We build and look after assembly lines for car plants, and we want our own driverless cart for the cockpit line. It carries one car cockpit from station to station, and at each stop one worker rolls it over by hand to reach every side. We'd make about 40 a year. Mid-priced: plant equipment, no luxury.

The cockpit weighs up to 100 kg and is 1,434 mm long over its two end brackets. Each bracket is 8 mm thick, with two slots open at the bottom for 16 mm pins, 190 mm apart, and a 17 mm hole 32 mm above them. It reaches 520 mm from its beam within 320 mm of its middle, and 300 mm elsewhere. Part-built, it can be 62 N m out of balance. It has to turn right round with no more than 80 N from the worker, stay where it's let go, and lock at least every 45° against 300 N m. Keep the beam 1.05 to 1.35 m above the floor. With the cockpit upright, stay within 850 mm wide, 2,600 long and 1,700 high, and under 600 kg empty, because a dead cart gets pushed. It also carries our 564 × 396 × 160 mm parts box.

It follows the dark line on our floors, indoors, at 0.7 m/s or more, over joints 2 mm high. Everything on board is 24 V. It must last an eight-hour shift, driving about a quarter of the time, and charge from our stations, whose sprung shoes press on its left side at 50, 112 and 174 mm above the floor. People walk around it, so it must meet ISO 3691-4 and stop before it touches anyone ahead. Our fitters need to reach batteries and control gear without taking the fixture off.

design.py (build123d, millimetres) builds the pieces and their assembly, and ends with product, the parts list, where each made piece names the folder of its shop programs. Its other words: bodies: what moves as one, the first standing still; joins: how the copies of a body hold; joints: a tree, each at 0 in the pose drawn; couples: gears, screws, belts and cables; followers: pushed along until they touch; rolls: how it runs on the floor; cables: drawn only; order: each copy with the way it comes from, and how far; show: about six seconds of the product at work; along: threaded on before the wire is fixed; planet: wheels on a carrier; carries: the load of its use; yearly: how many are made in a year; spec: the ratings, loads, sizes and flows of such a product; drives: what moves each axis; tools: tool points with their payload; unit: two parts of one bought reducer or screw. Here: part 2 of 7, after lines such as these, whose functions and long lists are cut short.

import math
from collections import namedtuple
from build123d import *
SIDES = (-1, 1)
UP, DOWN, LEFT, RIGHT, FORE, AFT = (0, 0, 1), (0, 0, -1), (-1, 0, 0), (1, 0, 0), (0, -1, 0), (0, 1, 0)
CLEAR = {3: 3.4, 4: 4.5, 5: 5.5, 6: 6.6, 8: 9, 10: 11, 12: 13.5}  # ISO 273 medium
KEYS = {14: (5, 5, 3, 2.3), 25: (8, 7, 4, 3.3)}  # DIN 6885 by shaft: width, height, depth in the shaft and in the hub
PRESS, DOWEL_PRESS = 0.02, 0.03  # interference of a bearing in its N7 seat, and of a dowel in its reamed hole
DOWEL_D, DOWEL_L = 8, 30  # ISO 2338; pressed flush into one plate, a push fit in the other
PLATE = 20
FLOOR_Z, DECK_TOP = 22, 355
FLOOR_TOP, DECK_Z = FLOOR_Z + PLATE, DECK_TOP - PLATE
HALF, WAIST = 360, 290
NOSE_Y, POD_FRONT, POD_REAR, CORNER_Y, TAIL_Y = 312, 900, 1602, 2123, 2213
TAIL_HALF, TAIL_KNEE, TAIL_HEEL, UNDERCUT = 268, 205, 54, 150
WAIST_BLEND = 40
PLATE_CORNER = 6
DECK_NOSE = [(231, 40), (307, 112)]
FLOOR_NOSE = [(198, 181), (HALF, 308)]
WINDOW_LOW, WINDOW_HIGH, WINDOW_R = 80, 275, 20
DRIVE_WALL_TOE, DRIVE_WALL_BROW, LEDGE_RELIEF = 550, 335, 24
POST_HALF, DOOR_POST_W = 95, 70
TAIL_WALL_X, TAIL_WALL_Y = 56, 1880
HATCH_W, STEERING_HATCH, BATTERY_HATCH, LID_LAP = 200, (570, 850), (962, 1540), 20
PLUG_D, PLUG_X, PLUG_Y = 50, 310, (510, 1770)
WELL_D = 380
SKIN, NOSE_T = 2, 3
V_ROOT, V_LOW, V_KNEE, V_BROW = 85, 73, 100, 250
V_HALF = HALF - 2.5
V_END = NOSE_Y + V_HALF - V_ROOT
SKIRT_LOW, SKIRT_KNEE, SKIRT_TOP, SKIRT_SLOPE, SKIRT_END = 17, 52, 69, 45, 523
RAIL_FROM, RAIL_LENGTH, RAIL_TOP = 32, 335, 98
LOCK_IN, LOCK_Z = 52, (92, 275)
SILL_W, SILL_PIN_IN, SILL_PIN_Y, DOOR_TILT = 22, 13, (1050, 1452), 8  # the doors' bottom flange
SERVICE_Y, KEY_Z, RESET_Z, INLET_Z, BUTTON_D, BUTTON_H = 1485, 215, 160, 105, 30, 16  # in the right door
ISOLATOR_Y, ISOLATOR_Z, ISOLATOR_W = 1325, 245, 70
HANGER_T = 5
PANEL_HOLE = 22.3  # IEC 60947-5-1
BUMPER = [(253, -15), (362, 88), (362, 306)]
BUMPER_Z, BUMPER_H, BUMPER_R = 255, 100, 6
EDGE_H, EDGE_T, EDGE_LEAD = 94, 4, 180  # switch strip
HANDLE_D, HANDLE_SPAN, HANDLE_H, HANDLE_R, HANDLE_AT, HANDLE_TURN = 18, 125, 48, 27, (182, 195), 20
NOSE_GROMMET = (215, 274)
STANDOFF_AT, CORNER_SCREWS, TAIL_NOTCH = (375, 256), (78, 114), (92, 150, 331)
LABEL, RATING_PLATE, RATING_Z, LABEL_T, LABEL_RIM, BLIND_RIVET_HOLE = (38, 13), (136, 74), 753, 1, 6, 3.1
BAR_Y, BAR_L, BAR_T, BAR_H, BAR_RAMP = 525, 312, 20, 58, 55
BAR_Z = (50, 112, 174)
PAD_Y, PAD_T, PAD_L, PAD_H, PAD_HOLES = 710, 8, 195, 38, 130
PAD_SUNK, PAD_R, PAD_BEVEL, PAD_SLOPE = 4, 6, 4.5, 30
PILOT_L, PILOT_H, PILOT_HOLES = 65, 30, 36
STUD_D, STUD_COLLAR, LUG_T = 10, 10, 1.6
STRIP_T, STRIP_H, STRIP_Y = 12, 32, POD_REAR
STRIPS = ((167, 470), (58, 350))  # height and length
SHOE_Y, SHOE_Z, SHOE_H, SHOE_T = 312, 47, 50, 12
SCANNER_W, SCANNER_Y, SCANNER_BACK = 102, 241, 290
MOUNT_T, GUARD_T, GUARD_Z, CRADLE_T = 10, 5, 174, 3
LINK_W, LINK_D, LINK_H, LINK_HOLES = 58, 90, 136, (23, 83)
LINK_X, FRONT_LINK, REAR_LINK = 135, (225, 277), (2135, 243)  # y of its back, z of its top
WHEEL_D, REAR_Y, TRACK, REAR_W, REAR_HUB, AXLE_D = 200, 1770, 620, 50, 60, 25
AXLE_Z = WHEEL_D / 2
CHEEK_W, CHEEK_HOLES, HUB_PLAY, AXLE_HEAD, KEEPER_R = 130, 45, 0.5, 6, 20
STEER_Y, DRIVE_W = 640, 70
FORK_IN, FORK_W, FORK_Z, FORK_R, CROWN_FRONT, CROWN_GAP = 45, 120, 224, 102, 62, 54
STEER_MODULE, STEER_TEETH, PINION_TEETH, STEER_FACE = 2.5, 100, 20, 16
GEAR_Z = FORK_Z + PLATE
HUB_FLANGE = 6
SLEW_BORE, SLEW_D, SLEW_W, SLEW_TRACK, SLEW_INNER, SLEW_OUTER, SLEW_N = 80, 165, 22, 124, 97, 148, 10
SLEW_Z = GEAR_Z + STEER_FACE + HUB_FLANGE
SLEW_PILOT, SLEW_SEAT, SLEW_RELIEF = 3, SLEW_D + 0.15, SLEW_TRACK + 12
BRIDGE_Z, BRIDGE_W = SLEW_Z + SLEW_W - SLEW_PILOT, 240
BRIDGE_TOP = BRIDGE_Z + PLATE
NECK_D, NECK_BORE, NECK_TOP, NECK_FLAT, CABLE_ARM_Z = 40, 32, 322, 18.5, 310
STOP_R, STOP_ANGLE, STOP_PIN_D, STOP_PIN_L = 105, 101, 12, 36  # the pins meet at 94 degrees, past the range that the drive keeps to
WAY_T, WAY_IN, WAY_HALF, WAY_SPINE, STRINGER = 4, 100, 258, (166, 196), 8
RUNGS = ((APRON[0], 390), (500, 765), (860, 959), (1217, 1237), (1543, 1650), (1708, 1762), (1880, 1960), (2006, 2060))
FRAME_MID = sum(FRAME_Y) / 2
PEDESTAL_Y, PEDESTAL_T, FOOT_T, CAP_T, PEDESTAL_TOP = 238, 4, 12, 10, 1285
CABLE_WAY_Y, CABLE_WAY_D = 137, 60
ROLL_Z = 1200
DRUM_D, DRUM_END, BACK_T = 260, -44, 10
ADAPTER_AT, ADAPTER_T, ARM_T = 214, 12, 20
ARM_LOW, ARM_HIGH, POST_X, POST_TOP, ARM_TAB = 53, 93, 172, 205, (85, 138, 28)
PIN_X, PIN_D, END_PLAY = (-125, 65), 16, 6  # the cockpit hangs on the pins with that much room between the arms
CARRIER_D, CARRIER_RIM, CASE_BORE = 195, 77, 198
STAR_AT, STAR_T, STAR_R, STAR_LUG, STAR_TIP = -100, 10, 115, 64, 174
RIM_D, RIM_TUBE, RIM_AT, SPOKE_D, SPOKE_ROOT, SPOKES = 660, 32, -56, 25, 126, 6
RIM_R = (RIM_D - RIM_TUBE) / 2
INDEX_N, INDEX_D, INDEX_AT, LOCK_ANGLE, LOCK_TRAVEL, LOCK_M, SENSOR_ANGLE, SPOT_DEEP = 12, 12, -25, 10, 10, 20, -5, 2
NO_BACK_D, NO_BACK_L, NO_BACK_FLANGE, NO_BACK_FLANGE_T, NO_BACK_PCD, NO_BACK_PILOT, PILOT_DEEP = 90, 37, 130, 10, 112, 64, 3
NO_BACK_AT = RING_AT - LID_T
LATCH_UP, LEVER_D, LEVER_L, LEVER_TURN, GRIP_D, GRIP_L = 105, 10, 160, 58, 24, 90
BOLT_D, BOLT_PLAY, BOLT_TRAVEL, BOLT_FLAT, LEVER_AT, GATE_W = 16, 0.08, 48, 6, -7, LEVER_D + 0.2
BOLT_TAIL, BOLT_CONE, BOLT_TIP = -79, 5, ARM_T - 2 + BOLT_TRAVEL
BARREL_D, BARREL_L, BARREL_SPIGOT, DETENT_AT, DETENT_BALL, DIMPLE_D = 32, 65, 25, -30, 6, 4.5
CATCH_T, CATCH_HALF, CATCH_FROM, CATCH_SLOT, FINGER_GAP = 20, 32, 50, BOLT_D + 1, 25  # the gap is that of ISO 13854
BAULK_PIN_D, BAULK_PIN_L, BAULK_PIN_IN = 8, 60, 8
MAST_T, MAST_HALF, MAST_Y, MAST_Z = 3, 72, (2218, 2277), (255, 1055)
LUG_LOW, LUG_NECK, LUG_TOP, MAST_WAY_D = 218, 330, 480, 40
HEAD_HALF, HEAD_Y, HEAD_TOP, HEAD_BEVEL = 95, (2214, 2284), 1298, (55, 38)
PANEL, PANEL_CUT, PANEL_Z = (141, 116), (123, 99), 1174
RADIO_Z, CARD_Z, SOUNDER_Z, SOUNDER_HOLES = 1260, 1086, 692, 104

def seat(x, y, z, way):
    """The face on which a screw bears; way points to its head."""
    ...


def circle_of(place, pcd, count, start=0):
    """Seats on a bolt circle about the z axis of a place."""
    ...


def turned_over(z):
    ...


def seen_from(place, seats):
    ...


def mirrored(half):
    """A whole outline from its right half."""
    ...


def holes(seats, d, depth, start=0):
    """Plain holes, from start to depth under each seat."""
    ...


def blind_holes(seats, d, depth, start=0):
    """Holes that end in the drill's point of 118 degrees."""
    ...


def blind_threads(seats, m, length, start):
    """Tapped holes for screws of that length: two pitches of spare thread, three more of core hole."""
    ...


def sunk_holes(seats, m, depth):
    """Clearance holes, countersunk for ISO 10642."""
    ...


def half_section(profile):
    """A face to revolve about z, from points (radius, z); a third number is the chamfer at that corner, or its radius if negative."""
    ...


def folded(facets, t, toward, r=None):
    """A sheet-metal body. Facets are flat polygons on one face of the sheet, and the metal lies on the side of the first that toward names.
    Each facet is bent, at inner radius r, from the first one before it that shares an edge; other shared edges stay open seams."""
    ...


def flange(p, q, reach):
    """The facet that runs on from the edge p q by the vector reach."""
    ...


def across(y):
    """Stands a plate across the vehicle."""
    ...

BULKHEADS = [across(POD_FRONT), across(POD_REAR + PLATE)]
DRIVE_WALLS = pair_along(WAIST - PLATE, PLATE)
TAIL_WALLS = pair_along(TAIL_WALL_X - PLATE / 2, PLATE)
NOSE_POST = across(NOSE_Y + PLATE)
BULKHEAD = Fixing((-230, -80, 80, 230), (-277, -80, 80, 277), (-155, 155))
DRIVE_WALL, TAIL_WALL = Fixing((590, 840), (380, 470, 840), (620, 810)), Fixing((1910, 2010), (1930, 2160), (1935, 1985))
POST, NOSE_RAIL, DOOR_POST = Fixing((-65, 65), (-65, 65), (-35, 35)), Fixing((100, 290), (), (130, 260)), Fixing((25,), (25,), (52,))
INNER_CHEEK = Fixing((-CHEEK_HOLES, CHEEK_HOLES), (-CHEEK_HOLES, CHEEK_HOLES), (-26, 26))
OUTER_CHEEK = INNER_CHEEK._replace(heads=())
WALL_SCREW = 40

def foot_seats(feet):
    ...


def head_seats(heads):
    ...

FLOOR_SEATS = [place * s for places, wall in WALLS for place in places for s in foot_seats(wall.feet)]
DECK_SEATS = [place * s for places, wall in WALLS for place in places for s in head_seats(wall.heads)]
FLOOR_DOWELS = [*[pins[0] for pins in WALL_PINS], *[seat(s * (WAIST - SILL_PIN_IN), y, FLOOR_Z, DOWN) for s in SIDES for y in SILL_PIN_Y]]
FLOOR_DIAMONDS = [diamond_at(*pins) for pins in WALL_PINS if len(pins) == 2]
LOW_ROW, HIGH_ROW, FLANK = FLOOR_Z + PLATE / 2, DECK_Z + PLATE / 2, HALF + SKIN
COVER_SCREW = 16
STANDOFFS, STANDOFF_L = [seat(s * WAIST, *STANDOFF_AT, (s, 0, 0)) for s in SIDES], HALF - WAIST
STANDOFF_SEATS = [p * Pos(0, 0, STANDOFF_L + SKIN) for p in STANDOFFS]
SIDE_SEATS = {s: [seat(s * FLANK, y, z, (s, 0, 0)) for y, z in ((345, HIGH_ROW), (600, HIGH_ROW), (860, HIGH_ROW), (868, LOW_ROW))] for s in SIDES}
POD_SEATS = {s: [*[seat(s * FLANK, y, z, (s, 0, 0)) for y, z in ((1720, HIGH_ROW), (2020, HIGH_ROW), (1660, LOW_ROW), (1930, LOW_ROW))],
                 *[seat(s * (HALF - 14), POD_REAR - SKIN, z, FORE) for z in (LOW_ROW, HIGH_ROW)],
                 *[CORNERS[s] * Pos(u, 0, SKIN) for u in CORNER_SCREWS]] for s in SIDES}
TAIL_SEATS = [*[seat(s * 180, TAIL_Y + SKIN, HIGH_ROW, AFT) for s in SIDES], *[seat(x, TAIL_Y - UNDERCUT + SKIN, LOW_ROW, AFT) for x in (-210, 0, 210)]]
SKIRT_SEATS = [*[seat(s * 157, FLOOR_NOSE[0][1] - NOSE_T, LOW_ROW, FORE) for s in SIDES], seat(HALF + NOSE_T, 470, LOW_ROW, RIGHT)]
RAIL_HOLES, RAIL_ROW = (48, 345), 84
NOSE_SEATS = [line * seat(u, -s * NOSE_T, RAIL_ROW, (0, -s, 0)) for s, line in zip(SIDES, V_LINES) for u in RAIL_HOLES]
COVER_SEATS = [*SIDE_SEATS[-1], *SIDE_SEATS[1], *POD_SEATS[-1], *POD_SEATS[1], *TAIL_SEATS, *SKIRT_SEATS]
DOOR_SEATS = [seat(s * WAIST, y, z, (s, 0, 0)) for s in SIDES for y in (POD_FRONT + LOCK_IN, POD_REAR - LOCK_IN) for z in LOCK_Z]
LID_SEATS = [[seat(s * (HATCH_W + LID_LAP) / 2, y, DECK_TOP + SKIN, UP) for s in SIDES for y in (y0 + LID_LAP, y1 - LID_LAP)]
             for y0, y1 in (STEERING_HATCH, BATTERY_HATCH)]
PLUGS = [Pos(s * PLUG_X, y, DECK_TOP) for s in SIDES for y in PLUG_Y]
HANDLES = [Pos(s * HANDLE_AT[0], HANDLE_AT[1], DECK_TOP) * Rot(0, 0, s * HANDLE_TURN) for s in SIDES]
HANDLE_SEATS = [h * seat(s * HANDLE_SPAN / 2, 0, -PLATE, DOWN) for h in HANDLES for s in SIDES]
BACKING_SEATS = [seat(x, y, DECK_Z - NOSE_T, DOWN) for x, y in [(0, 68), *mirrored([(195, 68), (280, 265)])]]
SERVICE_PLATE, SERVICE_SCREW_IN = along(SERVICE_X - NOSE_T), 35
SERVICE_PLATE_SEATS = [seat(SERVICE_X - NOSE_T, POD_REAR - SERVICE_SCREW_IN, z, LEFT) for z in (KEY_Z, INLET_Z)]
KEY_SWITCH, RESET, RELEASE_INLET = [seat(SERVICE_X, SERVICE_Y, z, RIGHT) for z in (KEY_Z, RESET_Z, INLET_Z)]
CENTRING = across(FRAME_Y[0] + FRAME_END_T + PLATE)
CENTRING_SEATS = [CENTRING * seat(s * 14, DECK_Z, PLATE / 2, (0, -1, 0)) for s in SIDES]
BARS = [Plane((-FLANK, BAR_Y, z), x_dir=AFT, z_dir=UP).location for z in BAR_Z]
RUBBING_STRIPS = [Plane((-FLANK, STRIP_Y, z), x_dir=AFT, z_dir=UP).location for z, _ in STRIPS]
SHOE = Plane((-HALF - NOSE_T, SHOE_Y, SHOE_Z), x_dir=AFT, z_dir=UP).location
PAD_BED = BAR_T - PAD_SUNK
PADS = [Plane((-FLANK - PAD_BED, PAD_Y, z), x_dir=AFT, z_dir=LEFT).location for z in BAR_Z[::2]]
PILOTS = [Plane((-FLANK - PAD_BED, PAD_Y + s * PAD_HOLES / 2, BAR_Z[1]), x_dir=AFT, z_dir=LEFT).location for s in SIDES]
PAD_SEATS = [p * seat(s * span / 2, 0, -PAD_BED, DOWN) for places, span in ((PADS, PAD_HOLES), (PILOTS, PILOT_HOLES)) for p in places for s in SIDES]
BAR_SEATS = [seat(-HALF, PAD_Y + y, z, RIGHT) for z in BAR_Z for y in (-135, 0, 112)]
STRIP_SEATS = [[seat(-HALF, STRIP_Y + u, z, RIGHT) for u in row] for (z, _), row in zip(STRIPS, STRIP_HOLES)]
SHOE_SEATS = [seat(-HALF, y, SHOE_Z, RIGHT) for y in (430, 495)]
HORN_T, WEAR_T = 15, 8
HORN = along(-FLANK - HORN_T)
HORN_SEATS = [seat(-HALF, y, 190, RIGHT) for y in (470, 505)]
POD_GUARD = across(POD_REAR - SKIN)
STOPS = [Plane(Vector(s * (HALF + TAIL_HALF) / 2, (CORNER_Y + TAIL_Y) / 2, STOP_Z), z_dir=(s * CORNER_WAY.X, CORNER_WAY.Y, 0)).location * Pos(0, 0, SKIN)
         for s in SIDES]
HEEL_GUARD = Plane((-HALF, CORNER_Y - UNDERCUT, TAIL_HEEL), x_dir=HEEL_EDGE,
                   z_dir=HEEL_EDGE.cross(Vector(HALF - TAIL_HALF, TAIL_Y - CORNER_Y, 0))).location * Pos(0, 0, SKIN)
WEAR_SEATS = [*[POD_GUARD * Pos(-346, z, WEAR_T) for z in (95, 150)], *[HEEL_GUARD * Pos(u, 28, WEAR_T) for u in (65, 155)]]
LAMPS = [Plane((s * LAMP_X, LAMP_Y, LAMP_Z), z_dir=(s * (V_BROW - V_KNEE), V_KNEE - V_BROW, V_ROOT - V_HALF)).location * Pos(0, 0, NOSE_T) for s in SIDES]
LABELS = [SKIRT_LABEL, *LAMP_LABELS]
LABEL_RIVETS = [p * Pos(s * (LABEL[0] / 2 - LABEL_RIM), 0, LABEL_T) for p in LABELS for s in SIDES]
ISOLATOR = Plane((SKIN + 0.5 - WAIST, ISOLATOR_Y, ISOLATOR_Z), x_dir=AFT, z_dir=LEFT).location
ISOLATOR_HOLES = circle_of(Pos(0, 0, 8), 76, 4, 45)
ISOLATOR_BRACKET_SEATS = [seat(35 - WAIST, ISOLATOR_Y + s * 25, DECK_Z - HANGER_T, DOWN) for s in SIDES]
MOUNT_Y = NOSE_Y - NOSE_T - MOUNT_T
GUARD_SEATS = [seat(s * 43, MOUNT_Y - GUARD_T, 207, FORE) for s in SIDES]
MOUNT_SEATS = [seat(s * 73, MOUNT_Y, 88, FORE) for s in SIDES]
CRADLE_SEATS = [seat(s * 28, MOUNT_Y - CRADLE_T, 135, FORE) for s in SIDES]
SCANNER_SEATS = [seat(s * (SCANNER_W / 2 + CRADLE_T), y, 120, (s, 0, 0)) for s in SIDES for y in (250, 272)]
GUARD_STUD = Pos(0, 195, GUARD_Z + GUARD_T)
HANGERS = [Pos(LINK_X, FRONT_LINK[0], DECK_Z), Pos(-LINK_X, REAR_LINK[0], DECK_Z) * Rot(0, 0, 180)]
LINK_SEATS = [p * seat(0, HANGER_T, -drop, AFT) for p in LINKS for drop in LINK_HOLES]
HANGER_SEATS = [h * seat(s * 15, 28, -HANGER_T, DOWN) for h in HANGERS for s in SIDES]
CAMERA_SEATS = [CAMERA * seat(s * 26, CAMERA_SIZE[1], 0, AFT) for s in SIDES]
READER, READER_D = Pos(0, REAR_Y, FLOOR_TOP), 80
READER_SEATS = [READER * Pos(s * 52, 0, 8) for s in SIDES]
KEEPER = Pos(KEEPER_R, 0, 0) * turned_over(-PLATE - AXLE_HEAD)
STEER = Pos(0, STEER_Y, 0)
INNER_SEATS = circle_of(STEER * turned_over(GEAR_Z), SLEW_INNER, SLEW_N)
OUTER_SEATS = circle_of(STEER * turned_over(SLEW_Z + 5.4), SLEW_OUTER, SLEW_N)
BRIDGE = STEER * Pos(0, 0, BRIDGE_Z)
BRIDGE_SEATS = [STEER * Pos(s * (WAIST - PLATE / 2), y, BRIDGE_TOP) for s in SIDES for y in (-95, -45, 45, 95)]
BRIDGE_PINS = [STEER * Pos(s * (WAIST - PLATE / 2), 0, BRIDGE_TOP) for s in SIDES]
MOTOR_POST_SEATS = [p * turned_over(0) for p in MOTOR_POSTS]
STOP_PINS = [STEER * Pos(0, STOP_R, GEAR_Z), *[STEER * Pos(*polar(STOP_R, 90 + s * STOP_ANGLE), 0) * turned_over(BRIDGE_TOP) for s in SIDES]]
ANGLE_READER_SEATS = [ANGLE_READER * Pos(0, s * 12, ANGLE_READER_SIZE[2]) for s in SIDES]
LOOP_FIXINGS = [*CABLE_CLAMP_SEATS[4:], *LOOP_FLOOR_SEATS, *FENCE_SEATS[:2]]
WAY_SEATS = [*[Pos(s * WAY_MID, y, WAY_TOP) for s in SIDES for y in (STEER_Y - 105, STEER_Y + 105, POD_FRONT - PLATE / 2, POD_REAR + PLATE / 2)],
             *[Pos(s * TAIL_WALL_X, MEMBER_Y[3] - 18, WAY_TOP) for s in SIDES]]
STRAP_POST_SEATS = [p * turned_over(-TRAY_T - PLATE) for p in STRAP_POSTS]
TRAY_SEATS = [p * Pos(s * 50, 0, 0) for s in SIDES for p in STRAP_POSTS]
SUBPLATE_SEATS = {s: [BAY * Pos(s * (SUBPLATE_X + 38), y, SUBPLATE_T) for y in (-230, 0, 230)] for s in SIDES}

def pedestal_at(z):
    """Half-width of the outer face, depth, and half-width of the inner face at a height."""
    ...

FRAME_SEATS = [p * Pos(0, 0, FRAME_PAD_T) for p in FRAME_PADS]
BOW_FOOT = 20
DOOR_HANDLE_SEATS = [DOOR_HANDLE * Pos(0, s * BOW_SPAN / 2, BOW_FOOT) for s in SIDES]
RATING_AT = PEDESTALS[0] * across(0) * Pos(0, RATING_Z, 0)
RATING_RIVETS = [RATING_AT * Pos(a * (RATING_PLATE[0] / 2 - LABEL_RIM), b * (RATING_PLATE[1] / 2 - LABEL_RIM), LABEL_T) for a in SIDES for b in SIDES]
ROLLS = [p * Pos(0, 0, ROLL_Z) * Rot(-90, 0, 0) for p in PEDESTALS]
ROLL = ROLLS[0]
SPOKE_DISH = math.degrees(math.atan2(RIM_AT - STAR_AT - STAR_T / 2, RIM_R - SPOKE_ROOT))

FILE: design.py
SPOKE_L = math.hypot(RIM_AT - STAR_AT - STAR_T / 2, RIM_R - SPOKE_ROOT)
SPOKE_PLACES = [p * Pos(0, 0, STAR_AT + STAR_T / 2) * Rot(0, -SPOKE_DISH, 0) for p in circle_of(ROLL, 2 * SPOKE_ROOT, SPOKES, 30)]

# Adapters: both face the same way, with x across and y up
ADAPTER_Y = PEDESTAL_Y + ADAPTER_AT
GRIP_Y = ADAPTER_Y + ADAPTER_T + ARM_T
ADAPTERS = [Pos(0, 0, ROLL_Z) * across(y) for y in (ADAPTER_Y + ADAPTER_T, 2 * FRAME_MID - ADAPTER_Y)]
ARMS = [Pos(0, 0, ROLL_Z) * across(y) for y in (GRIP_Y, 2 * FRAME_MID - GRIP_Y + ARM_T)]
ARM_ROW, ARM_HOLES, KNOB_AT, KNOB_T, BRACKET_T = (ARM_LOW + ARM_HIGH) / 2, (-85, -20, 42), (POST_X, 188), 16, 8


def on_arms(x, up, out=0):
    """The same point on the inner face of both adapter arms."""
    return [seat(x, FRAME_MID + s * (FRAME_MID - GRIP_Y - out), ROLL_Z + up, (0, -s, 0)) for s in SIDES]


ARM_SEATS = [on_arms(x, ARM_ROW)[end] * turned_over(-ARM_T - ADAPTER_T) for end in (0, 1) for x in ARM_HOLES]
BEAM_PINS = [on_arms(x, ARM_ROW)[end] for end in (0, 1) for x in PIN_X]
TAB_HOLES = [Pos(x, up, ARM_T) for x in (96, 112, 128) for up in (53, 69)]
LATCHES = [r * Pos(0, -LATCH_UP, ADAPTER_AT + ADAPTER_T) * Rot(0, 0, 180) for r in ROLLS]
BOLTS = [p * Rot(0, 0, s * LEVER_TURN) for p, s in zip(LATCHES, SIDES)]  # both levers lie toward the left
LEVER_SEAT = seat(0, BOLT_FLAT, LEVER_AT, AFT)
BAULK_PIN = seat(0, BOLT_D / 2 - 1, BOLT_TAIL + BAULK_PIN_IN, FORE)  # opposite the lever
BAULK_ROOT = pedestal_at(ROLL_Z)[1]
BOLT_R, BALL_IN = (BOLT_D - BOLT_PLAY) / 2, 0.5  # in a dimple the ball is still pressed in that far
BALL_AT = seat(BOLT_R + math.sqrt(DETENT_BALL ** 2 - DIMPLE_D ** 2) / 2, 0, DETENT_AT, LEFT)
DETENT = BALL_AT * Pos(0, 0, 1 + BALL_IN)
CAP_AT, CATCH_AT = Pos(0, 0, PEDESTAL_TOP), Pos(0, 0, PEDESTAL_TOP + CAP_T)
CATCH_HOLES = [CATCH_AT * Pos(s * 18, CATCH_FROM + 16, CATCH_T) for s in SIDES]


def on_drum(angle, r):
    """A radial seat in the plane of the lock, so many degrees above the right."""
    return Rot(0, 0, -angle) * Pos(r, 0, INDEX_AT) * Rot(0, 90, 0)


PLUNGER, SENSOR_NUT = [ROLL * on_drum(angle, DRUM_D / 2 - SPOT_DEEP) for angle in (LOCK_ANGLE, SENSOR_ANGLE)]
LOCK_SENSOR, MAGNET = ROLL * on_drum(SENSOR_ANGLE, CASE_BORE / 2), on_drum(SENSOR_ANGLE, CARRIER_D / 2 - 0.5)
NO_BACK_SEATS = circle_of(turned_over(NO_BACK_AT - NO_BACK_FLANGE_T), NO_BACK_PCD, 6)

# Mast: fittings on its rear face have x across, y up and z to the rear
MAST_SEATS = [seat(s * TAIL_WALL_X, MAST_Y[1], 290, AFT) for s in SIDES]


def on_mast(y, z):
    return Plane((0, y, z), x_dir=LEFT, z_dir=AFT).location


PANEL_AT, RADIO_AT, CARD_AT, SOUNDER_AT = on_mast(HEAD_Y[1], PANEL_Z), on_mast(HEAD_Y[1], RADIO_Z), on_mast(HEAD_Y[1], CARD_Z), on_mast(MAST_Y[1], SOUNDER_Z)
PANEL_DEEP, CLAMP_DEEP = 33, 35
ANTENNA = seat(HEAD_BEVEL[0] / 2 - HEAD_HALF, sum(HEAD_Y) / 2, HEAD_TOP - HEAD_BEVEL[1] / 2, (-HEAD_BEVEL[1], 0, HEAD_BEVEL[0]))  # on the head's left shoulder
PANEL_SEATS = [PANEL_AT * seat(s * 35, 0, -CLAMP_DEEP, DOWN) for s in SIDES]
HEAD_SEATS = [p * seat(s * x, 0, -SKIN, DOWN) for p, x in ((RADIO_AT, 22), (CARD_AT, 60)) for s in SIDES]
SOUNDER_SEATS = [SOUNDER_AT * Pos(s * SOUNDER_HOLES / 2, 0, 4) for s in SIDES]
NECK_SEATS = [on_mast(MAST_Y[1], MAST_Z[1] - 10) * Pos(s * 58, 0, 0) for s in SIDES]
HEAD_BACK_SEATS = [seat(s * HEAD_HALF, HEAD_Y[0] + 16, z, (s, 0, 0)) for s in SIDES for z in (1090, 1230)]
CLINCH_NUTS = [s * turned_over(-grip) for seats, grip in ((SOUNDER_SEATS, 4 + MAST_T), (HEAD_BACK_SEATS, 2 * SKIN)) for s in seats]
MAST_WAYS = [on_mast(TAIL_Y + SKIN, 300), seat(0, sum(MAST_Y) / 2, MAST_Z[1] + SKIN, UP)]


# ---------------------------------------------------------------- chassis

def body_outline(nose, rear):
    """Plan of floor and deck: a front pod, the waist, and a rear pod with cut corners."""
    return mirrored([*nose, (HALF, POD_FRONT), (WAIST, POD_FRONT), (WAIST, POD_REAR - WAIST_BLEND), (WAIST + WAIST_BLEND, POD_REAR), (HALF, POD_REAR),
                     (HALF, CORNER_Y - rear), (TAIL_HALF, TAIL_Y - rear)])


FLOOR, DECK = Pos(0, 0, FLOOR_Z), Pos(0, 0, DECK_Z)


def make_floor_plate():
    with BuildPart() as plate:
        with BuildSketch() as plan:
            Polygon(*body_outline(FLOOR_NOSE, UNDERCUT), align=None)
            fillet(plan.vertices(), PLATE_CORNER)
            with Locations((0, STEER_Y)):
                Circle(WELL_D / 2, mode=Mode.SUBTRACT)
            with Locations((0, NOSE_Y + PLATE + 32)):
                RectangleRounded(90, 50, 10, mode=Mode.SUBTRACT)  # the line camera's window
            with Locations(*[(s * TRACK / 2, REAR_Y) for s in SIDES]):
                RectangleRounded(REAR_W + 6, 180, 4, mode=Mode.SUBTRACT)
            with Locations((0, REAR_Y)):
                Circle(READER_D / 2 + 2, mode=Mode.SUBTRACT)
        extrude(amount=PLATE)
        holes(seen_from(FLOOR, FLOOR_SEATS), CLEAR[8], PLATE)
        holes(seen_from(FLOOR, [*FLOOR_DOWELS, *FLOOR_DIAMONDS]), DOWEL_D - DOWEL_PRESS, PLATE)
        holes(seen_from(FLOOR, [*TRAY_SEATS, *SUBPLATE_SEATS[-1], *SUBPLATE_SEATS[1], *READER_SEATS]), 6, 2 * PLATE)
        holes(seen_from(FLOOR, STRAP_POST_SEATS), CLEAR[8], PLATE)
        blind_threads(seen_from(FLOOR, [s for s in COVER_SEATS if s.position.Z < FLOOR_TOP]), 6, COVER_SCREW, 0)
    return plate.part


def make_deck():
    with BuildPart() as plate:
        with BuildSketch() as plan:
            Polygon(*body_outline([*DECK_NOSE, (DECK_NOSE[1][0], NOSE_Y), (HALF, NOSE_Y)], 0), align=None)
            fillet(plan.vertices(), PLATE_CORNER)
            for y0, y1 in (STEERING_HATCH, BATTERY_HATCH):
                with Locations((0, (y0 + y1) / 2)):
                    RectangleRounded(HATCH_W, y1 - y0, 10, mode=Mode.SUBTRACT)
            with Locations(*[(p.position.X, p.position.Y) for p in PLUGS], (0, PEDESTAL_Y + CABLE_WAY_Y)):
                Circle(PLUG_D / 2, mode=Mode.SUBTRACT)
        extrude(amount=PLATE)
        sunk_holes(seen_from(DECK, DECK_SEATS), 8, PLATE)
        holes(seen_from(DECK, FRAME_SEATS), 12, 2 * PLATE)
        holes(seen_from(DECK, HANDLE_SEATS), CLEAR[8], PLATE)
        holes(seen_from(DECK, CENTRING_SEATS), CLEAR[6], PLATE)
        holes(seen_from(DECK, [*LID_SEATS[0], *LID_SEATS[1]]), 5, 2 * PLATE)
        blind_threads(seen_from(DECK, BACKING_SEATS), 6, 12, 0)
        blind_threads(seen_from(DECK, [*HANGER_SEATS, *ISOLATOR_BRACKET_SEATS]), 6, 16, 0)
        blind_threads(seen_from(DECK, [s for s in COVER_SEATS if s.position.Z > DECK_Z]), 6, COVER_SCREW, 0)
    return plate.part


def dowel_holes(pins):
    """For dowels that stand out of a plate."""
    blind_holes(pins, DOWEL_D, DOWEL_L + 3, PLATE)


def edge_holes(wall):
    blind_threads([*foot_seats(wall.feet), *head_seats(wall.heads)], 8, WALL_SCREW, PLATE)
    dowel_holes(foot_seats(wall.pins))


def notch(u0, u1, floor=BRIDGE_TOP):
    """In a wall's top edge."""
    with Locations((u0, floor)):
        Rectangle(u1 - u0, DECK_Z - floor, align=Align.MIN, mode=Mode.SUBTRACT)


def tray_threads(place, seats):
    blind_threads(seen_from(place, seats), 5, 16, WAY_T)


def window(u0, u1, low=WINDOW_LOW, high=WINDOW_HIGH):
    with Locations(((u0 + u1) / 2, (low + high) / 2)):
        RectangleRounded(u1 - u0, high - low, WINDOW_R, mode=Mode.SUBTRACT)


def make_bulkhead():
    with BuildPart() as wall:
        with BuildSketch():
            Polygon(*mirrored([(WAIST, FLOOR_TOP), (WAIST, DECK_Z)]), align=None)
            for u0, u1 in ((-255, -105), (-70, 70), (105, 255)):
                window(u0, u1)
            notch(-WAY_HALF - 4, 2 - WAY_IN)
            notch(WAY_IN - 2, WAY_HALF + 4)
        extrude(amount=PLATE)
        edge_holes(BULKHEAD)
        tray_threads(BULKHEADS[0], WAY_SEATS[2:8:4])
    return wall.part


def make_drive_wall():
    with BuildPart() as wall:
        with BuildSketch():
            Polygon((DRIVE_WALL_TOE, FLOOR_TOP), (POD_FRONT - PLATE, FLOOR_TOP), (POD_FRONT - PLATE, DECK_Z), (DRIVE_WALL_BROW, DECK_Z),
                    (DRIVE_WALL_BROW, V_BROW), (DRIVE_WALL_TOE, V_KNEE + 25), align=None)
            window(590, 845, high=FORK_Z)
            window(400, 475, V_BROW - 15, BRIDGE_Z)
            notch(STEER_Y - BRIDGE_W / 2, STEER_Y + BRIDGE_W / 2, BRIDGE_Z)  # the bridge's ledge, with room for the cutter at each end
            for y in (STEER_Y - BRIDGE_W / 2 - LEDGE_RELIEF, STEER_Y + BRIDGE_W / 2):
                notch(y, y + LEDGE_RELIEF, BRIDGE_Z - 3)
        extrude(amount=PLATE)
        edge_holes(DRIVE_WALL)
        blind_threads(seen_from(DRIVE_WALLS[1], BRIDGE_SEATS[4:]), 8, WALL_SCREW, PLATE)
        dowel_holes(seen_from(DRIVE_WALLS[1], BRIDGE_PINS[1:]))
        holes(seen_from(DRIVE_WALLS[1], STANDOFFS[1:]), 6, PLATE)
    return wall.part


def make_tail_wall():
    """Props the deck's tail, and ends in a lug that stands up inside the mast."""
    root, front, end = TAIL_Y - 8, MAST_Y[0] + MAST_T + 0.5, MAST_Y[1] - MAST_T
    lug = [(end, LUG_LOW), (end, LUG_TOP - 10), (end - 4, LUG_TOP), (front + 4, LUG_TOP), (front, LUG_TOP - 10), (front, LUG_NECK)]
    with BuildPart() as wall:
        with BuildSketch():
            Polygon((TAIL_WALL_Y, FLOOR_TOP), (root - UNDERCUT - 5, FLOOR_TOP), (root, LUG_LOW), *lug, (root, LUG_NECK), (root, DECK_Z),
                    (TAIL_WALL_Y, DECK_Z), align=None)
            window(TAIL_WALL_Y + 35, TAIL_WALL_Y + 165)
            notch(RUNGS[-1][0] - 2, RUNGS[-1][1] + 2)
        extrude(amount=PLATE)
        edge_holes(TAIL_WALL)
        tray_threads(TAIL_WALLS[1], WAY_SEATS[-1:])
        blind_threads(seen_from(TAIL_WALLS[1], MAST_SEATS[1:]), 8, 25, 0)
    return wall.part


def make_nose_post():
    with BuildPart() as wall:
        with BuildSketch():
            Polygon(*mirrored([(POST_HALF, FLOOR_TOP), (POST_HALF, DECK_Z)]), align=None)
        extrude(amount=PLATE)
        edge_holes(POST)
        holes(seen_from(NOSE_POST, [*GUARD_SEATS, *MOUNT_SEATS]), 8, 2 * PLATE)
        holes(seen_from(NOSE_POST, CAMERA_SEATS), 6, 4 * PLATE)
    return wall.part


def make_nose_rail():
    with BuildPart() as rail:
        with BuildSketch():
            with Locations((RAIL_FROM, FLOOR_TOP)):
                Rectangle(RAIL_LENGTH, RAIL_TOP - FLOOR_TOP, align=Align.MIN)
        extrude(amount=PLATE)
        edge_holes(NOSE_RAIL)
        holes([Pos(u, RAIL_ROW, PLATE) for u in RAIL_HOLES], 6, PLATE)
    return rail.part


def make_door_post():
    with BuildPart() as post:
        with BuildSketch():
            with Locations((0, FLOOR_TOP)):
                Rectangle(DOOR_POST_W, DECK_Z - FLOOR_TOP, align=Align.MIN)
        extrude(amount=PLATE)
        edge_holes(DOOR_POST)
        holes([Pos(SERVICE_SCREW_IN, z, PLATE) for z in (KEY_Z, INLET_Z)], 6, PLATE)
        holes([Pos(LOCK_IN, z, PLATE) for z in LOCK_Z], 8, PLATE)
    return post.part


def make_inner_cheek():
    with BuildPart() as cheek:
        with BuildSketch():
            Polygon(*mirrored([(CHEEK_W / 2, FLOOR_TOP), (CHEEK_W / 2, DECK_Z)]), align=None)
            window(-35, 35, 200)
        extrude(amount=PLATE)
        edge_holes(INNER_CHEEK)
        holes([Pos(0, AXLE_Z, PLATE)], AXLE_D, PLATE)
        holes([Pos(0, AXLE_Z - KEEPER_R, PLATE)], 6, PLATE)
    return cheek.part


def make_outer_cheek():
    with BuildPart() as cheek:
        with BuildSketch():
            Polygon(*mirrored([(CHEEK_W / 2, FLOOR_TOP), (CHEEK_W / 2, AXLE_Z), (30, AXLE_Z + 35)]), align=None)
        extrude(amount=PLATE)
        edge_holes(OUTER_CHEEK)
        holes([Pos(0, AXLE_Z, PLATE)], AXLE_D, PLATE)
    return cheek.part


AXLE_TIP = REAR_HUB + HUB_PLAY + PLATE - 1
REAR_AXLE = [(0, -PLATE - AXLE_HEAD), (KEEPER_R + 8, -PLATE - AXLE_HEAD, 1), (KEEPER_R + 8, -PLATE), (AXLE_D / 2 - 0.02, -PLATE),
             (AXLE_D / 2 - 0.02, REAR_HUB - 1), (AXLE_D / 2 - 0.06, REAR_HUB), (AXLE_D / 2 - 0.06, AXLE_TIP, 1.5), (0, AXLE_TIP)]  # eased for the outer cheek


def make_rear_axle():  # a pin through both cheeks; one screw through its head keeps it in and stops it turning
    with BuildPart() as axle:
        revolve(half_section(REAR_AXLE), Axis.Z)
        holes([KEEPER], CLEAR[6], AXLE_HEAD)
    return axle.part


def hatch_lid(hatch, seats, vents=0):
    with BuildPart() as lid:
        with BuildSketch():
            with Locations((0, sum(hatch) / 2)):
                RectangleRounded(HATCH_W + 2 * LID_LAP, hatch[1] - hatch[0] + LID_LAP, 8)
                if vents:
                    with GridLocations(90, 60, 2, vents):
                        SlotOverall(70, 4, mode=Mode.SUBTRACT)
        extrude(amount=SKIN)
        holes(seen_from(Pos(0, 0, DECK_TOP), seats), CLEAR[5], SKIN)
    return lid.part


def make_steering_lid():
    return hatch_lid(STEERING_HATCH, LID_SEATS[0])


def make_battery_lid():
    return hatch_lid(BATTERY_HATCH, LID_SEATS[1], vents=8)


def make_loop_handle():
    with BuildPart() as handle:
        with BuildLine(Plane.XZ) as path:
            FilletPolyline(*mirrored([(HANDLE_SPAN / 2, 0), (HANDLE_SPAN / 2, HANDLE_H)]), radius=HANDLE_R)
        with BuildSketch():
            with Locations((HANDLE_SPAN / 2, 0)):
                Circle(HANDLE_D / 2)
        sweep(path=path.line)
        blind_threads(seen_from(HANDLES[0], HANDLE_SEATS[:2]), 8, 30, PLATE)
    return handle.part


def make_centring_block():
    with BuildPart() as block:
        with BuildSketch():
            Polygon(*mirrored([(46, DECK_TOP), (46, DECK_TOP + 10), (24, DECK_TOP + 36)]), align=None)
        extrude(amount=PLATE)
        blind_threads(seen_from(CENTRING, CENTRING_SEATS), 6, 35, PLATE)
    return block.part


# ---------------------------------------------------------------- covers

def make_nose_panel():
    """An upright wall, and each side a leaning triangle with a strip under it along the V of the nose."""
    cut = 0.06  # the triangles' tips are cut back to part the two bends
    run, rise = cut * (V_HALF - V_ROOT), cut * (V_BROW - V_KNEE)
    wall = mirrored([(POST_HALF, NOSE_Y, V_LOW), (POST_HALF, NOSE_Y, V_KNEE + rise + 6), (V_ROOT + run + 10, NOSE_Y, V_KNEE + rise + 10 * rise / run),
                     (V_HALF, NOSE_Y, V_BROW), (V_HALF, NOSE_Y, DECK_Z - 1)])
    facets = [wall]
    for s in SIDES:
        inner, outer = (s * (V_ROOT + run), NOSE_Y + run, V_KNEE), (s * V_HALF, V_END, V_KNEE)
        facets += [[(s * wall[2][0], *wall[2][1:]), (s * V_HALF, NOSE_Y, V_BROW), outer, inner], flange(inner, outer, (0, 0, V_LOW - V_KNEE))]
    with BuildPart() as panel:
        add(folded(facets, NOSE_T, FORE))
        holes([*GUARD_SEATS, *MOUNT_SEATS], CLEAR[8], PLATE)
        holes(NOSE_SEATS, CLEAR[6], NOSE_T)
        holes(LAMPS, PANEL_HOLE, NOSE_T)
        holes(LABEL_RIVETS[2:], BLIND_RIVET_HOLE, LABEL_T + NOSE_T)
        holes([seat(NOSE_GROMMET[0], NOSE_Y - NOSE_T, NOSE_GROMMET[1], FORE)], 30, NOSE_T)
    return panel.part

def make_skirt():
    (x0, y0), (x1, y1) = FLOOR_NOSE
    turn = math.atan2(y1 - y0, x1 - x0)
    corner, shoulder = (x0 - SKIRT_SLOPE * math.tan(turn / 2), y0 + SKIRT_SLOPE), (x1, y1 + SKIRT_SLOPE / math.cos(turn))
    lead = NOSE_Y - V_ROOT - 1  # the top ends at the nose rails
    drop, notch = (0, 0, SKIRT_LOW - SKIRT_KNEE), 46
    top = [(x, y, SKIRT_TOP) for x, y in mirrored([corner, shoulder, (x1, SKIRT_END), (SKIRT_END - lead, SKIRT_END), (POST_HALF + 2, POST_HALF + 2 + lead),
                                                   (POST_HALF + 2, MOUNT_Y - 1)])]
    facets = [top, [top[0], top[-1], (-x0, y0, SKIRT_KNEE), (x0, y0, SKIRT_KNEE)], flange((-x0, y0, SKIRT_KNEE), (x0, y0, SKIRT_KNEE), drop)]
    for s in SIDES:
        near, far = (s * x0, y0, SKIRT_KNEE), (s * x1, y1, SKIRT_KNEE)
        rear, side = (s * x1, SKIRT_END, SKIRT_TOP), (s * shoulder[0], shoulder[1], SKIRT_TOP)
        facets += [[(s * corner[0], corner[1], SKIRT_TOP), side, far, near], flange(near, far, drop),
                   [side, rear, (*rear[:2], SKIRT_LOW), (s * x1, y1, SKIRT_LOW), far]]
    slope = Plane((0, corner[1], SKIRT_TOP), x_dir=RIGHT, z_dir=(0, SKIRT_KNEE - SKIRT_TOP, SKIRT_SLOPE))
    with BuildPart() as skirt:
        add(folded(facets, NOSE_T, UP))
        with BuildSketch(slope):  # notch for the scanner's hood
            with BuildLine():
                ThreePointArc((-notch, -5), (0, -32), (notch, -5))
                Polyline((notch, -5), (notch, 10), (-notch, 10), (-notch, -5))
            make_face()
        extrude(amount=6, both=True, mode=Mode.SUBTRACT)
        with Locations((0, corner[1], SKIRT_TOP)):
            Box(2 * notch, 120, 14, align=(Align.CENTER, Align.MIN, Align.CENTER), mode=Mode.SUBTRACT)
        holes(SKIRT_SEATS, CLEAR[6], NOSE_T)
        holes(SHOE_SEATS, CLEAR[4], NOSE_T)
        holes(LABEL_RIVETS[:2], BLIND_RIVET_HOLE, LABEL_T + NOSE_T)
    return skirt.part


def riveted_plate(size, place, rivets):
    with BuildPart() as plate:
        with BuildSketch():
            RectangleRounded(*size, 2)
        extrude(amount=LABEL_T)
        holes(seen_from(place, rivets), BLIND_RIVET_HOLE, LABEL_T)
    return plate.part


def make_label_plate():
    return riveted_plate(LABEL, LABELS[0], LABEL_RIVETS[:2])


def make_rating_plate():
    return riveted_plate(RATING_PLATE, RATING_AT, RATING_RIVETS)


def side_panel(s):
    x, toe = s * HALF, SKIRT_END + 2
    face = [(x, y, z) for y, z in ((NOSE_Y, DECK_TOP), (NOSE_Y, V_BROW - 2), (V_END - 3, V_KNEE), (V_END - 3, SKIRT_TOP + NOSE_T), (toe, SKIRT_TOP + NOSE_T),
                                   (toe, FLOOR_Z), (POD_FRONT, FLOOR_Z), (POD_FRONT, DECK_TOP))]
    with BuildPart() as panel:
        add(folded([face, flange(face[-2], face[-1], (s * (WAIST + PLATE_CORNER + 1 - HALF), 0, 0))], SKIN, (s, 0, 0)))
        holes([*SIDE_SEATS[s], STANDOFF_SEATS[s > 0]], CLEAR[6], SKIN)
        if s < 0:
            holes([*BAR_SEATS, *HORN_SEATS], CLEAR[4], SKIN)
            holes(PAD_SEATS, 20, 0, -SKIN)
    return panel.part


def make_left_side_panel():
    return side_panel(-1)


def make_right_side_panel():
    return side_panel(1)


def pod_cover(s):
    x, tail, lip = s * HALF, s * TAIL_HALF, WAIST + WAIST_BLEND + 6
    heel, knee, top = (x, CORNER_Y - UNDERCUT, TAIL_HEEL), (x, CORNER_Y, TAIL_KNEE), (x, CORNER_Y, DECK_TOP)
    inward = (tail - x, TAIL_Y - CORNER_Y, 0)
    side = [(x, POD_REAR, DECK_TOP), (x, POD_REAR, FLOOR_Z), (x, CORNER_Y - UNDERCUT, FLOOR_Z), heel, knee, top]
    front = [side[0], side[1], *[(s * u, POD_REAR, z) for u, z in ((lip, FLOOR_Z), (lip, FLOOR_TOP + 2), (WAIST + 2, FLOOR_TOP + 2), (WAIST + 2, DECK_Z - 2),
        (lip, DECK_Z - 2), (lip, DECK_TOP))]]
    with BuildPart() as cover:
        add(folded([side, front, flange(knee, top, inward), flange(heel, knee, inward)], SKIN, (s, 0, 0)))
        holes(POD_SEATS[s], CLEAR[6], SKIN)
        holes([STOPS[s > 0]], PANEL_HOLE, SKIN)
        if s < 0:
            holes([*STRIP_SEATS[0], *STRIP_SEATS[1]], 4, SKIN)
            holes(WEAR_SEATS, CLEAR[5], WEAR_T + SKIN)
    return cover.part


def make_left_pod_cover():
    return pod_cover(-1)


def make_right_pod_cover():
    return pod_cover(1)


def make_tail_cover():
    half = TAIL_HALF - 1
    knee, heel = [[(s * half, y, z) for s in SIDES] for y, z in ((TAIL_Y, TAIL_KNEE), (TAIL_Y - UNDERCUT, TAIL_HEEL))]
    slope = Plane((0, TAIL_Y, TAIL_KNEE), x_dir=LEFT, z_dir=(0, TAIL_KNEE - TAIL_HEEL, -UNDERCUT))
    with BuildPart() as cover:
        add(folded([flange(*knee, (0, 0, DECK_TOP - TAIL_KNEE)), [*knee, *heel[::-1]], flange(*heel, (0, 0, FLOOR_Z - TAIL_HEEL))], SKIN, AFT))
        holes(TAIL_SEATS, CLEAR[6], SKIN)
        holes(MAST_WAYS[:1], MAST_WAY_D, SKIN)
        with BuildSketch(Plane(on_mast(TAIL_Y, 0))):
            with Locations(*[(s * TAIL_WALL_X, LUG_LOW - 2) for s in SIDES]):
                Rectangle(PLATE + 4, LUG_TOP - LUG_LOW, align=(Align.CENTER, Align.MIN))
            with Locations(*[(s * sum(TAIL_NOTCH[:2]) / 2, TAIL_NOTCH[2]) for s in SIDES]):
                Rectangle(TAIL_NOTCH[1] - TAIL_NOTCH[0], 2 * PLATE, align=(Align.CENTER, Align.MIN))
            with Locations(*[(s * 210, 280) for s in SIDES]):
                Circle(5)
            with Locations((LINK_X, REAR_LINK[1] + 5)):
                Rectangle(LINK_W + 12, 55, align=(Align.CENTER, Align.MAX))
        extrude(amount=12, both=True, mode=Mode.SUBTRACT)
        with BuildSketch(slope):
            with Locations((LINK_X, 0)):
                Rectangle(LINK_W + 12, 146, align=(Align.CENTER, Align.MAX))
        extrude(amount=5, both=True, mode=Mode.SUBTRACT)
    return cover.part


def door(s):
    """Its bottom flange hooks over two pins in the floor plate: unlocked, it leans out on them until it is lifted off."""
    x, front, rear, foot, top = s * WAIST, POD_FRONT + 4, POD_REAR - 4, FLOOR_TOP + 2, DECK_Z - 2
    sill = [(x, y, FLOOR_TOP) for y in (POD_FRONT + DOOR_POST_W + 8, POD_REAR - DOOR_POST_W - 8)]
    relief = [(x, y, z) for y, z in ((sill[1][1], foot + 5), (sill[1][1] + 3, foot + 5), (sill[1][1] + 3, foot), (rear, foot), (rear, top), (front, top),
                                     (front, foot), (sill[0][1] - 3, foot), (sill[0][1] - 3, foot + 5), (sill[0][1], foot + 5))]
    with BuildPart() as leaf:
        add(folded([sill + relief, flange(*sill, (-s * SILL_W, 0, 0))], SKIN, (-s, 0, 0)))
        holes([p for p in DOOR_SEATS if s * p.position.X > 0], CLEAR[8], SKIN)
        holes([Pos(s * (WAIST - SILL_PIN_IN), y, FLOOR_TOP + SKIN) for y in SILL_PIN_Y], DOWEL_D + 0.6, SKIN)
        if s < 0:
            with BuildSketch(Plane(ISOLATOR)):
                RectangleRounded(ISOLATOR_W + 3, ISOLATOR_W + 3, 6.5)
            extrude(amount=2 * SKIN, both=True, mode=Mode.SUBTRACT)
        else:
            holes([KEY_SWITCH, RESET, RELEASE_INLET], BUTTON_D + 10, 0, -2 * PLATE)
            holes(DOOR_HANDLE_SEATS, CLEAR[8], BOW_FOOT + SKIN)
    return leaf.part


def make_left_door():
    return door(-1)


def make_right_door():
    return door(1)


def make_service_plate():  # keeps the brake release, its inlet and the reset button on the vehicle when the door comes off
    with BuildPart() as plate:
        with BuildSketch():
            with Locations((SERVICE_Y - 25, INLET_Z - 25)):
                RectangleRounded(POD_REAR - SERVICE_Y + 5, KEY_Z - INLET_Z + 50, 6, align=Align.MIN)
        extrude(amount=NOSE_T)
        holes(seen_from(SERVICE_PLATE, [KEY_SWITCH, RESET, RELEASE_INLET]), PANEL_HOLE, NOSE_T)
        holes(seen_from(SERVICE_PLATE, SERVICE_PLATE_SEATS), CLEAR[6], NOSE_T)
    return plate.part


def make_isolator_bracket():  # keeps the switch and its leads on the vehicle when the door comes off
    top = [(ISOLATOR.position.X, ISOLATOR_Y + s * (ISOLATOR_W / 2 + 5), DECK_Z) for s in SIDES]
    with BuildPart() as bracket:
        add(folded([flange(*top, (0, 0, ISOLATOR_Z - ISOLATOR_W / 2 - 5 - DECK_Z)), flange(*top, (48, 0, 0))], HANGER_T, RIGHT))
        holes([ISOLATOR], 52, HANGER_T)
        holes([ISOLATOR * s for s in ISOLATOR_HOLES], 4, 8 + HANGER_T)
        holes(ISOLATOR_BRACKET_SEATS, CLEAR[6], HANGER_T)
    return bracket.part


BUMPER_BACK = [*DECK_NOSE, (DECK_NOSE[1][0], BUMPER[2][1])]
EDGE_WAY = seat(EDGE_LEAD, DECK_NOSE[0][1], BUMPER_Z + BUMPER_H / 4, FORE)
NOSE_TURN = math.atan2(DECK_NOSE[1][1] - DECK_NOSE[0][1], DECK_NOSE[1][0] - DECK_NOSE[0][0])
EDGE_FACE = [(x + out * EDGE_T, y - ahead * EDGE_T)  # the switch strip's face: round the front, both corners and both sides
             for (x, y), (out, ahead) in zip(BUMPER_BACK, ((math.tan(NOSE_TURN / 2), 1), (1, math.tan(math.pi / 4 - NOSE_TURN / 2)), (1, 0)))]


def make_bumper_backing():
    rim = [(x, y, DECK_Z) for x, y in mirrored(BUMPER_BACK[::-1])]
    band = [(x, y, DECK_Z) for x, y in mirrored([(255, BUMPER[2][1]), (255, 135), (210, 92)])]
    with BuildPart() as backing:
        add(folded([rim + band[::-1], *[flange(p, q, (0, 0, BUMPER_Z - DECK_Z)) for p, q in zip(rim, rim[1:])]], NOSE_T, DOWN))
        holes(BACKING_SEATS, CLEAR[6], NOSE_T)
        holes([EDGE_WAY], 10, NOSE_T)
    return backing.part


def bumper_plan():
    with BuildSketch(mode=Mode.PRIVATE) as plan:
        Polygon(*mirrored([*BUMPER, *EDGE_FACE[::-1]]), align=None)
        fillet(plan.vertices(), BUMPER_R + 1)
    return plan.sketch


def make_bumper():
    """Bonded to the switch strip alone, so that every push on it goes through the strip."""
    with BuildPart() as foam:
        extrude(bumper_plan(), amount=BUMPER_H, dir=UP)
        fillet([e for e in foam.edges() if e.bounding_box().size.Z < 1], BUMPER_R)
    return foam.part


def ramped(length, thick, low, ramp):
    """Plan of a plastic bar whose leading end is ramped."""
    return [(0, 0), (length, 0), (length, thick - 4), (length - 4, thick), (ramp, thick), (0, low)]


BAR_PLAN = ramped(BAR_L, BAR_T, SHOE_T, BAR_RAMP)
PILOT_DRILL, STRIP_DRILL = 3.3, 2.7  # for tapping screws ST4.2 and ST3.5


PAD_PLAY = 0.4


def contact_bar(k, pads, length, height, pad_seats):
    with BuildPart() as bar:
        with BuildSketch():
            Polygon(*BAR_PLAN, align=None)
        extrude(amount=BAR_H / 2, both=True)
        with BuildSketch(*[Plane(p) for p in seen_from(BARS[k], pads)]):
            RectangleRounded(length + PAD_PLAY, height + PAD_PLAY, PAD_R)
        extrude(amount=PAD_SUNK, mode=Mode.SUBTRACT)
        holes(seen_from(BARS[k], pad_seats), STUD_D, PAD_BED)
        blind_holes(seen_from(BARS[k], BAR_SEATS[3 * k:3 * k + 3]), PILOT_DRILL, 15)
    return bar.part


def make_power_bar():
    return contact_bar(0, PADS[:1], PAD_L, PAD_H, PAD_SEATS[:2])


def make_pilot_bar():
    return contact_bar(1, PILOTS, PILOT_L, PILOT_H, PAD_SEATS[4:])


PAD_SLEEVE = [(CLEAR[6] / 2, -PAD_BED), (STUD_D / 2 - 0.1, -PAD_BED, 0.3), (STUD_D / 2 - 0.1, 0), (6.5, 0), (6.5, STUD_COLLAR, 0.5), (CLEAR[6] / 2, STUD_COLLAR)]


def make_pad_sleeve():  # carries the current through the bar, and the screw's preload past it
    return turned(PAD_SLEEVE)


def contact_pad(length, height, span):
    """Let into its bar; the ramps at its ends begin under the bar's face, so that the charger's shoe rides up either way."""
    end, run = length / 2, PAD_BEVEL / math.tan(math.radians(PAD_SLOPE))
    with BuildPart() as pad:
        with BuildSketch():
            RectangleRounded(length, height, PAD_R)
        extrude(amount=PAD_T)
        with BuildSketch(Plane.XZ):
            Polygon(*mirrored([(end, 0), (end, PAD_T - PAD_BEVEL), (end - run, PAD_T)]), align=None)
        extrude(amount=height, both=True, mode=Mode.INTERSECT)
        holes([Pos(s * span / 2, 0, PAD_T) for s in SIDES], 6, PAD_T)
    return pad.part


def make_power_pad():
    return contact_pad(PAD_L, PAD_H, PAD_HOLES)


def make_pilot_pad():
    return contact_pad(PILOT_L, PILOT_H, PILOT_HOLES)


def rubbing_strip(k):
    with BuildPart() as strip:
        with BuildSketch():
            Polygon(*ramped(STRIPS[k][1], STRIP_T, STRIP_T - 2, 20), align=None)
        extrude(amount=STRIP_H / 2, both=True)
        blind_holes(seen_from(RUBBING_STRIPS[k], STRIP_SEATS[k]), STRIP_DRILL, 11)
    return strip.part


def make_upper_strip():
    return rubbing_strip(0)


def make_lower_strip():
    return rubbing_strip(1)


def make_ramp_shoe():
    length = BAR_Y - SHOE_Y - 1
    with BuildPart() as shoe:
        with BuildSketch() as plan:
            Polygon((length, 0), (length, SHOE_T), (-10, SHOE_T), (-43, -30), (-31, -30), (-7, 0), align=None)
            fillet(plan.vertices().sort_by_distance((-7, 0, 0))[0], 9)
        extrude(amount=SHOE_H / 2, both=True)
        blind_holes(seen_from(SHOE, SHOE_SEATS), PILOT_DRILL, 13)
    return shoe.part


def make_ramp_horn():
    top, end = BAR_Z[2] + BAR_H / 2, BAR_Y - 1
    with BuildPart() as horn:
        with BuildSketch():
            Polygon((end, top - BAR_H), (end, top), (410, top), (400, top - 28), (450, top - 36), align=None)
        extrude(amount=HORN_T)
        blind_holes(seen_from(HORN, HORN_SEATS), PILOT_DRILL, 14)
    return horn.part


def wear_plate(outline, place, seats):
    with BuildPart() as plate:
        with BuildSketch() as plan:
            Polygon(*outline, align=None)
            fillet(plan.vertices(), 2)
        extrude(amount=WEAR_T)
        sunk_holes(seen_from(place, seats), 5, WEAR_T)
    return plate.part


def make_pod_guard():
    return wear_plate([(-FLANK - STRIP_T + 1, FLOOR_TOP + 1), (-326, FLOOR_TOP + 1), (-326, 188), (-FLANK - STRIP_T + 1, 188)], POD_GUARD, WEAR_SEATS[:2])


def make_heel_guard():
    return wear_plate([(14, 8), (182, 8), (204, 50), (36, 50)], HEEL_GUARD, WEAR_SEATS[2:])


# ---------------------------------------------------------------- sensor brackets

MOUNT, MOUNT_HALF, MOUNT_TOP = across(MOUNT_Y + MOUNT_T), 63, 224


def make_scanner_mount():
    with BuildPart() as plate:
        with BuildSketch() as plan:
            Polygon(*mirrored([(88, V_LOW), (88, 103), (MOUNT_HALF + 5, 103), (MOUNT_HALF + 5, GUARD_Z), (MOUNT_HALF, GUARD_Z + 6),
                               (MOUNT_HALF, MOUNT_TOP)]), align=None)
            fillet(plan.vertices(), 3)
        extrude(amount=MOUNT_T)
        holes(seen_from(MOUNT, [*GUARD_SEATS, *MOUNT_SEATS]), CLEAR[8], PLATE)
        holes(seen_from(MOUNT, CRADLE_SEATS), 5, PLATE)
    return plate.part


def make_scanner_guard():
    roof = [(x, y, GUARD_Z) for x, y in mirrored([(MOUNT_HALF, MOUNT_Y), (MOUNT_HALF, 215), (38, 168)])]
    with BuildPart() as guard:
        add(folded([roof, flange(roof[0], roof[-1], (0, 0, MOUNT_TOP - GUARD_Z))], GUARD_T, UP, 7))
        holes(GUARD_SEATS, CLEAR[8], GUARD_T)
        sunk_holes([GUARD_STUD * turned_over(-GUARD_T)], 5, GUARD_T)
    return guard.part


STUD = [(0, 0), (7, 0, 0.5), (7, 38, 1.5), (0, 38)]


def make_guard_stud():
    with BuildPart() as stud:
        revolve(half_section(STUD), Axis.Z)
        blind_threads([turned_over(-GUARD_T)], 5, 16, GUARD_T)
    return stud.part


def make_scanner_cradle():
    half, low, high = SCANNER_W / 2, 106, 166
    back = [(x, MOUNT_Y - CRADLE_T, z) for x, z in mirrored([(half, low), (half, high)])]
    cheeks = [[(s * half, y, z) for y, z in ((MOUNT_Y - CRADLE_T, low), (MOUNT_Y - CRADLE_T, high), (275, high), (235, 134), (235, low))] for s in SIDES]
    with BuildPart() as cradle:
        add(folded([back, *cheeks], CRADLE_T, AFT, 4))
        holes([*CRADLE_SEATS, *SCANNER_SEATS], CLEAR[5], CRADLE_T)
    return cradle.part


def make_link_hanger():
    top = [(s * LINK_W / 2, 0, 0) for s in SIDES]
    with BuildPart() as hanger:
        add(folded([flange(*top, (0, 0, -189)), flange(*top, (0, 45, 0))], HANGER_T, AFT))
        holes(seen_from(HANGERS[0], HANGER_SEATS[:2]), CLEAR[6], HANGER_T)
        holes([*seen_from(HANGERS[0], LINK_SEATS[:2]), *seen_from(HANGERS[1], LINK_SEATS[2:])], CLEAR[5], HANGER_T)
    return hanger.part


# ---------------------------------------------------------------- steered drive

def keyseat(d, length, z):
    """The keyway in a shaft along z, on its +x side."""
    width, _, depth, _ = KEYS[d]
    with BuildSketch(Plane((d / 2 - depth, 0, z), x_dir=UP, z_dir=RIGHT), mode=Mode.PRIVATE) as slot:
        SlotOverall(length, width)
    extrude(slot.sketch, amount=depth + 1, mode=Mode.SUBTRACT)


def keyed_bore(d, play=0):
    """A through bore along z with its keyway on +x."""
    width, _, _, depth = KEYS[d]
    Cylinder((d + play) / 2, 1000, mode=Mode.SUBTRACT)
    Box(d / 2 + depth, width, 1000, align=(Align.MIN, Align.CENTER, Align.CENTER), mode=Mode.SUBTRACT)


def make_bridge():
    with BuildPart() as bridge:
        with BuildSketch():
            Rectangle(2 * WAIST, BRIDGE_W)
            Circle(NECK_D / 2 + 4, mode=Mode.SUBTRACT)
        extrude(amount=PLATE)
        holes([turned_over(0)], SLEW_SEAT, SLEW_PILOT)
        holes([turned_over(0)], SLEW_RELIEF, 2 * SLEW_PILOT)
        holes(seen_from(BRIDGE, OUTER_SEATS), 5, 2 * PLATE)
        holes(seen_from(BRIDGE, MOTOR_POST_SEATS), 8, 4 * PLATE)
        holes(seen_from(BRIDGE, STOP_PINS[1:]), STOP_PIN_D - DOWEL_PRESS, 0, -PLATE)
        holes(seen_from(BRIDGE, [*ANGLE_READER_SEATS, *LOOP_FIXINGS]), 4, 3 * PLATE)
        holes(seen_from(BRIDGE, [*WAY_SEATS[:2], *WAY_SEATS[4:6]]), 5, WAY_T + PLATE)
        holes(seen_from(BRIDGE, BRIDGE_SEATS), CLEAR[8], PLATE)
        holes(seen_from(BRIDGE, BRIDGE_PINS), DOWEL_D - DOWEL_PRESS, PLATE)
    return bridge.part


HUB_PILOT = 60
STEERING_HUB = [(NECK_BORE / 2, GEAR_Z - 6, 2), (HUB_PILOT / 2 - 0.03, GEAR_Z - 6, 1), (HUB_PILOT / 2 - 0.03, SLEW_Z - HUB_FLANGE),
                (56, SLEW_Z - HUB_FLANGE, 0.5), (56, SLEW_Z, 0.5), (SLEW_BORE / 2 - 0.01, SLEW_Z),
                (SLEW_BORE / 2 - 0.01, SLEW_Z + SLEW_W - 2, 1), (NECK_D / 2 + 2, SLEW_Z + SLEW_W - 2), (NECK_D / 2 + 2, CABLE_ARM_Z),
                (NECK_D / 2 - 0.02, CABLE_ARM_Z), (NECK_D / 2 - 0.02, NECK_TOP, 0.5), (NECK_BORE / 2, NECK_TOP, 2)]


def make_steering_hub():
    with BuildPart() as hub:
        revolve(half_section(STEERING_HUB), Axis.Z)
        holes(seen_from(STEER, INNER_SEATS), CLEAR[5], STEER_FACE + HUB_FLANGE)
        with Locations((NECK_FLAT, 0, CABLE_ARM_Z)):
            Box(NECK_D, NECK_D, NECK_D, align=(Align.MIN, Align.CENTER, Align.MIN), mode=Mode.SUBTRACT)  # the flat that turns the cable arm
    return hub.part


STEERING_GEAR = [(HUB_PILOT / 2, 0, 1), (STEER_MODULE * (STEER_TEETH / 2 + 1), 0), (STEER_MODULE * (STEER_TEETH / 2 + 1), STEER_FACE),
                 (HUB_PILOT / 2, STEER_FACE, 1)]
GEAR_AT = STEER * Pos(0, 0, GEAR_Z)
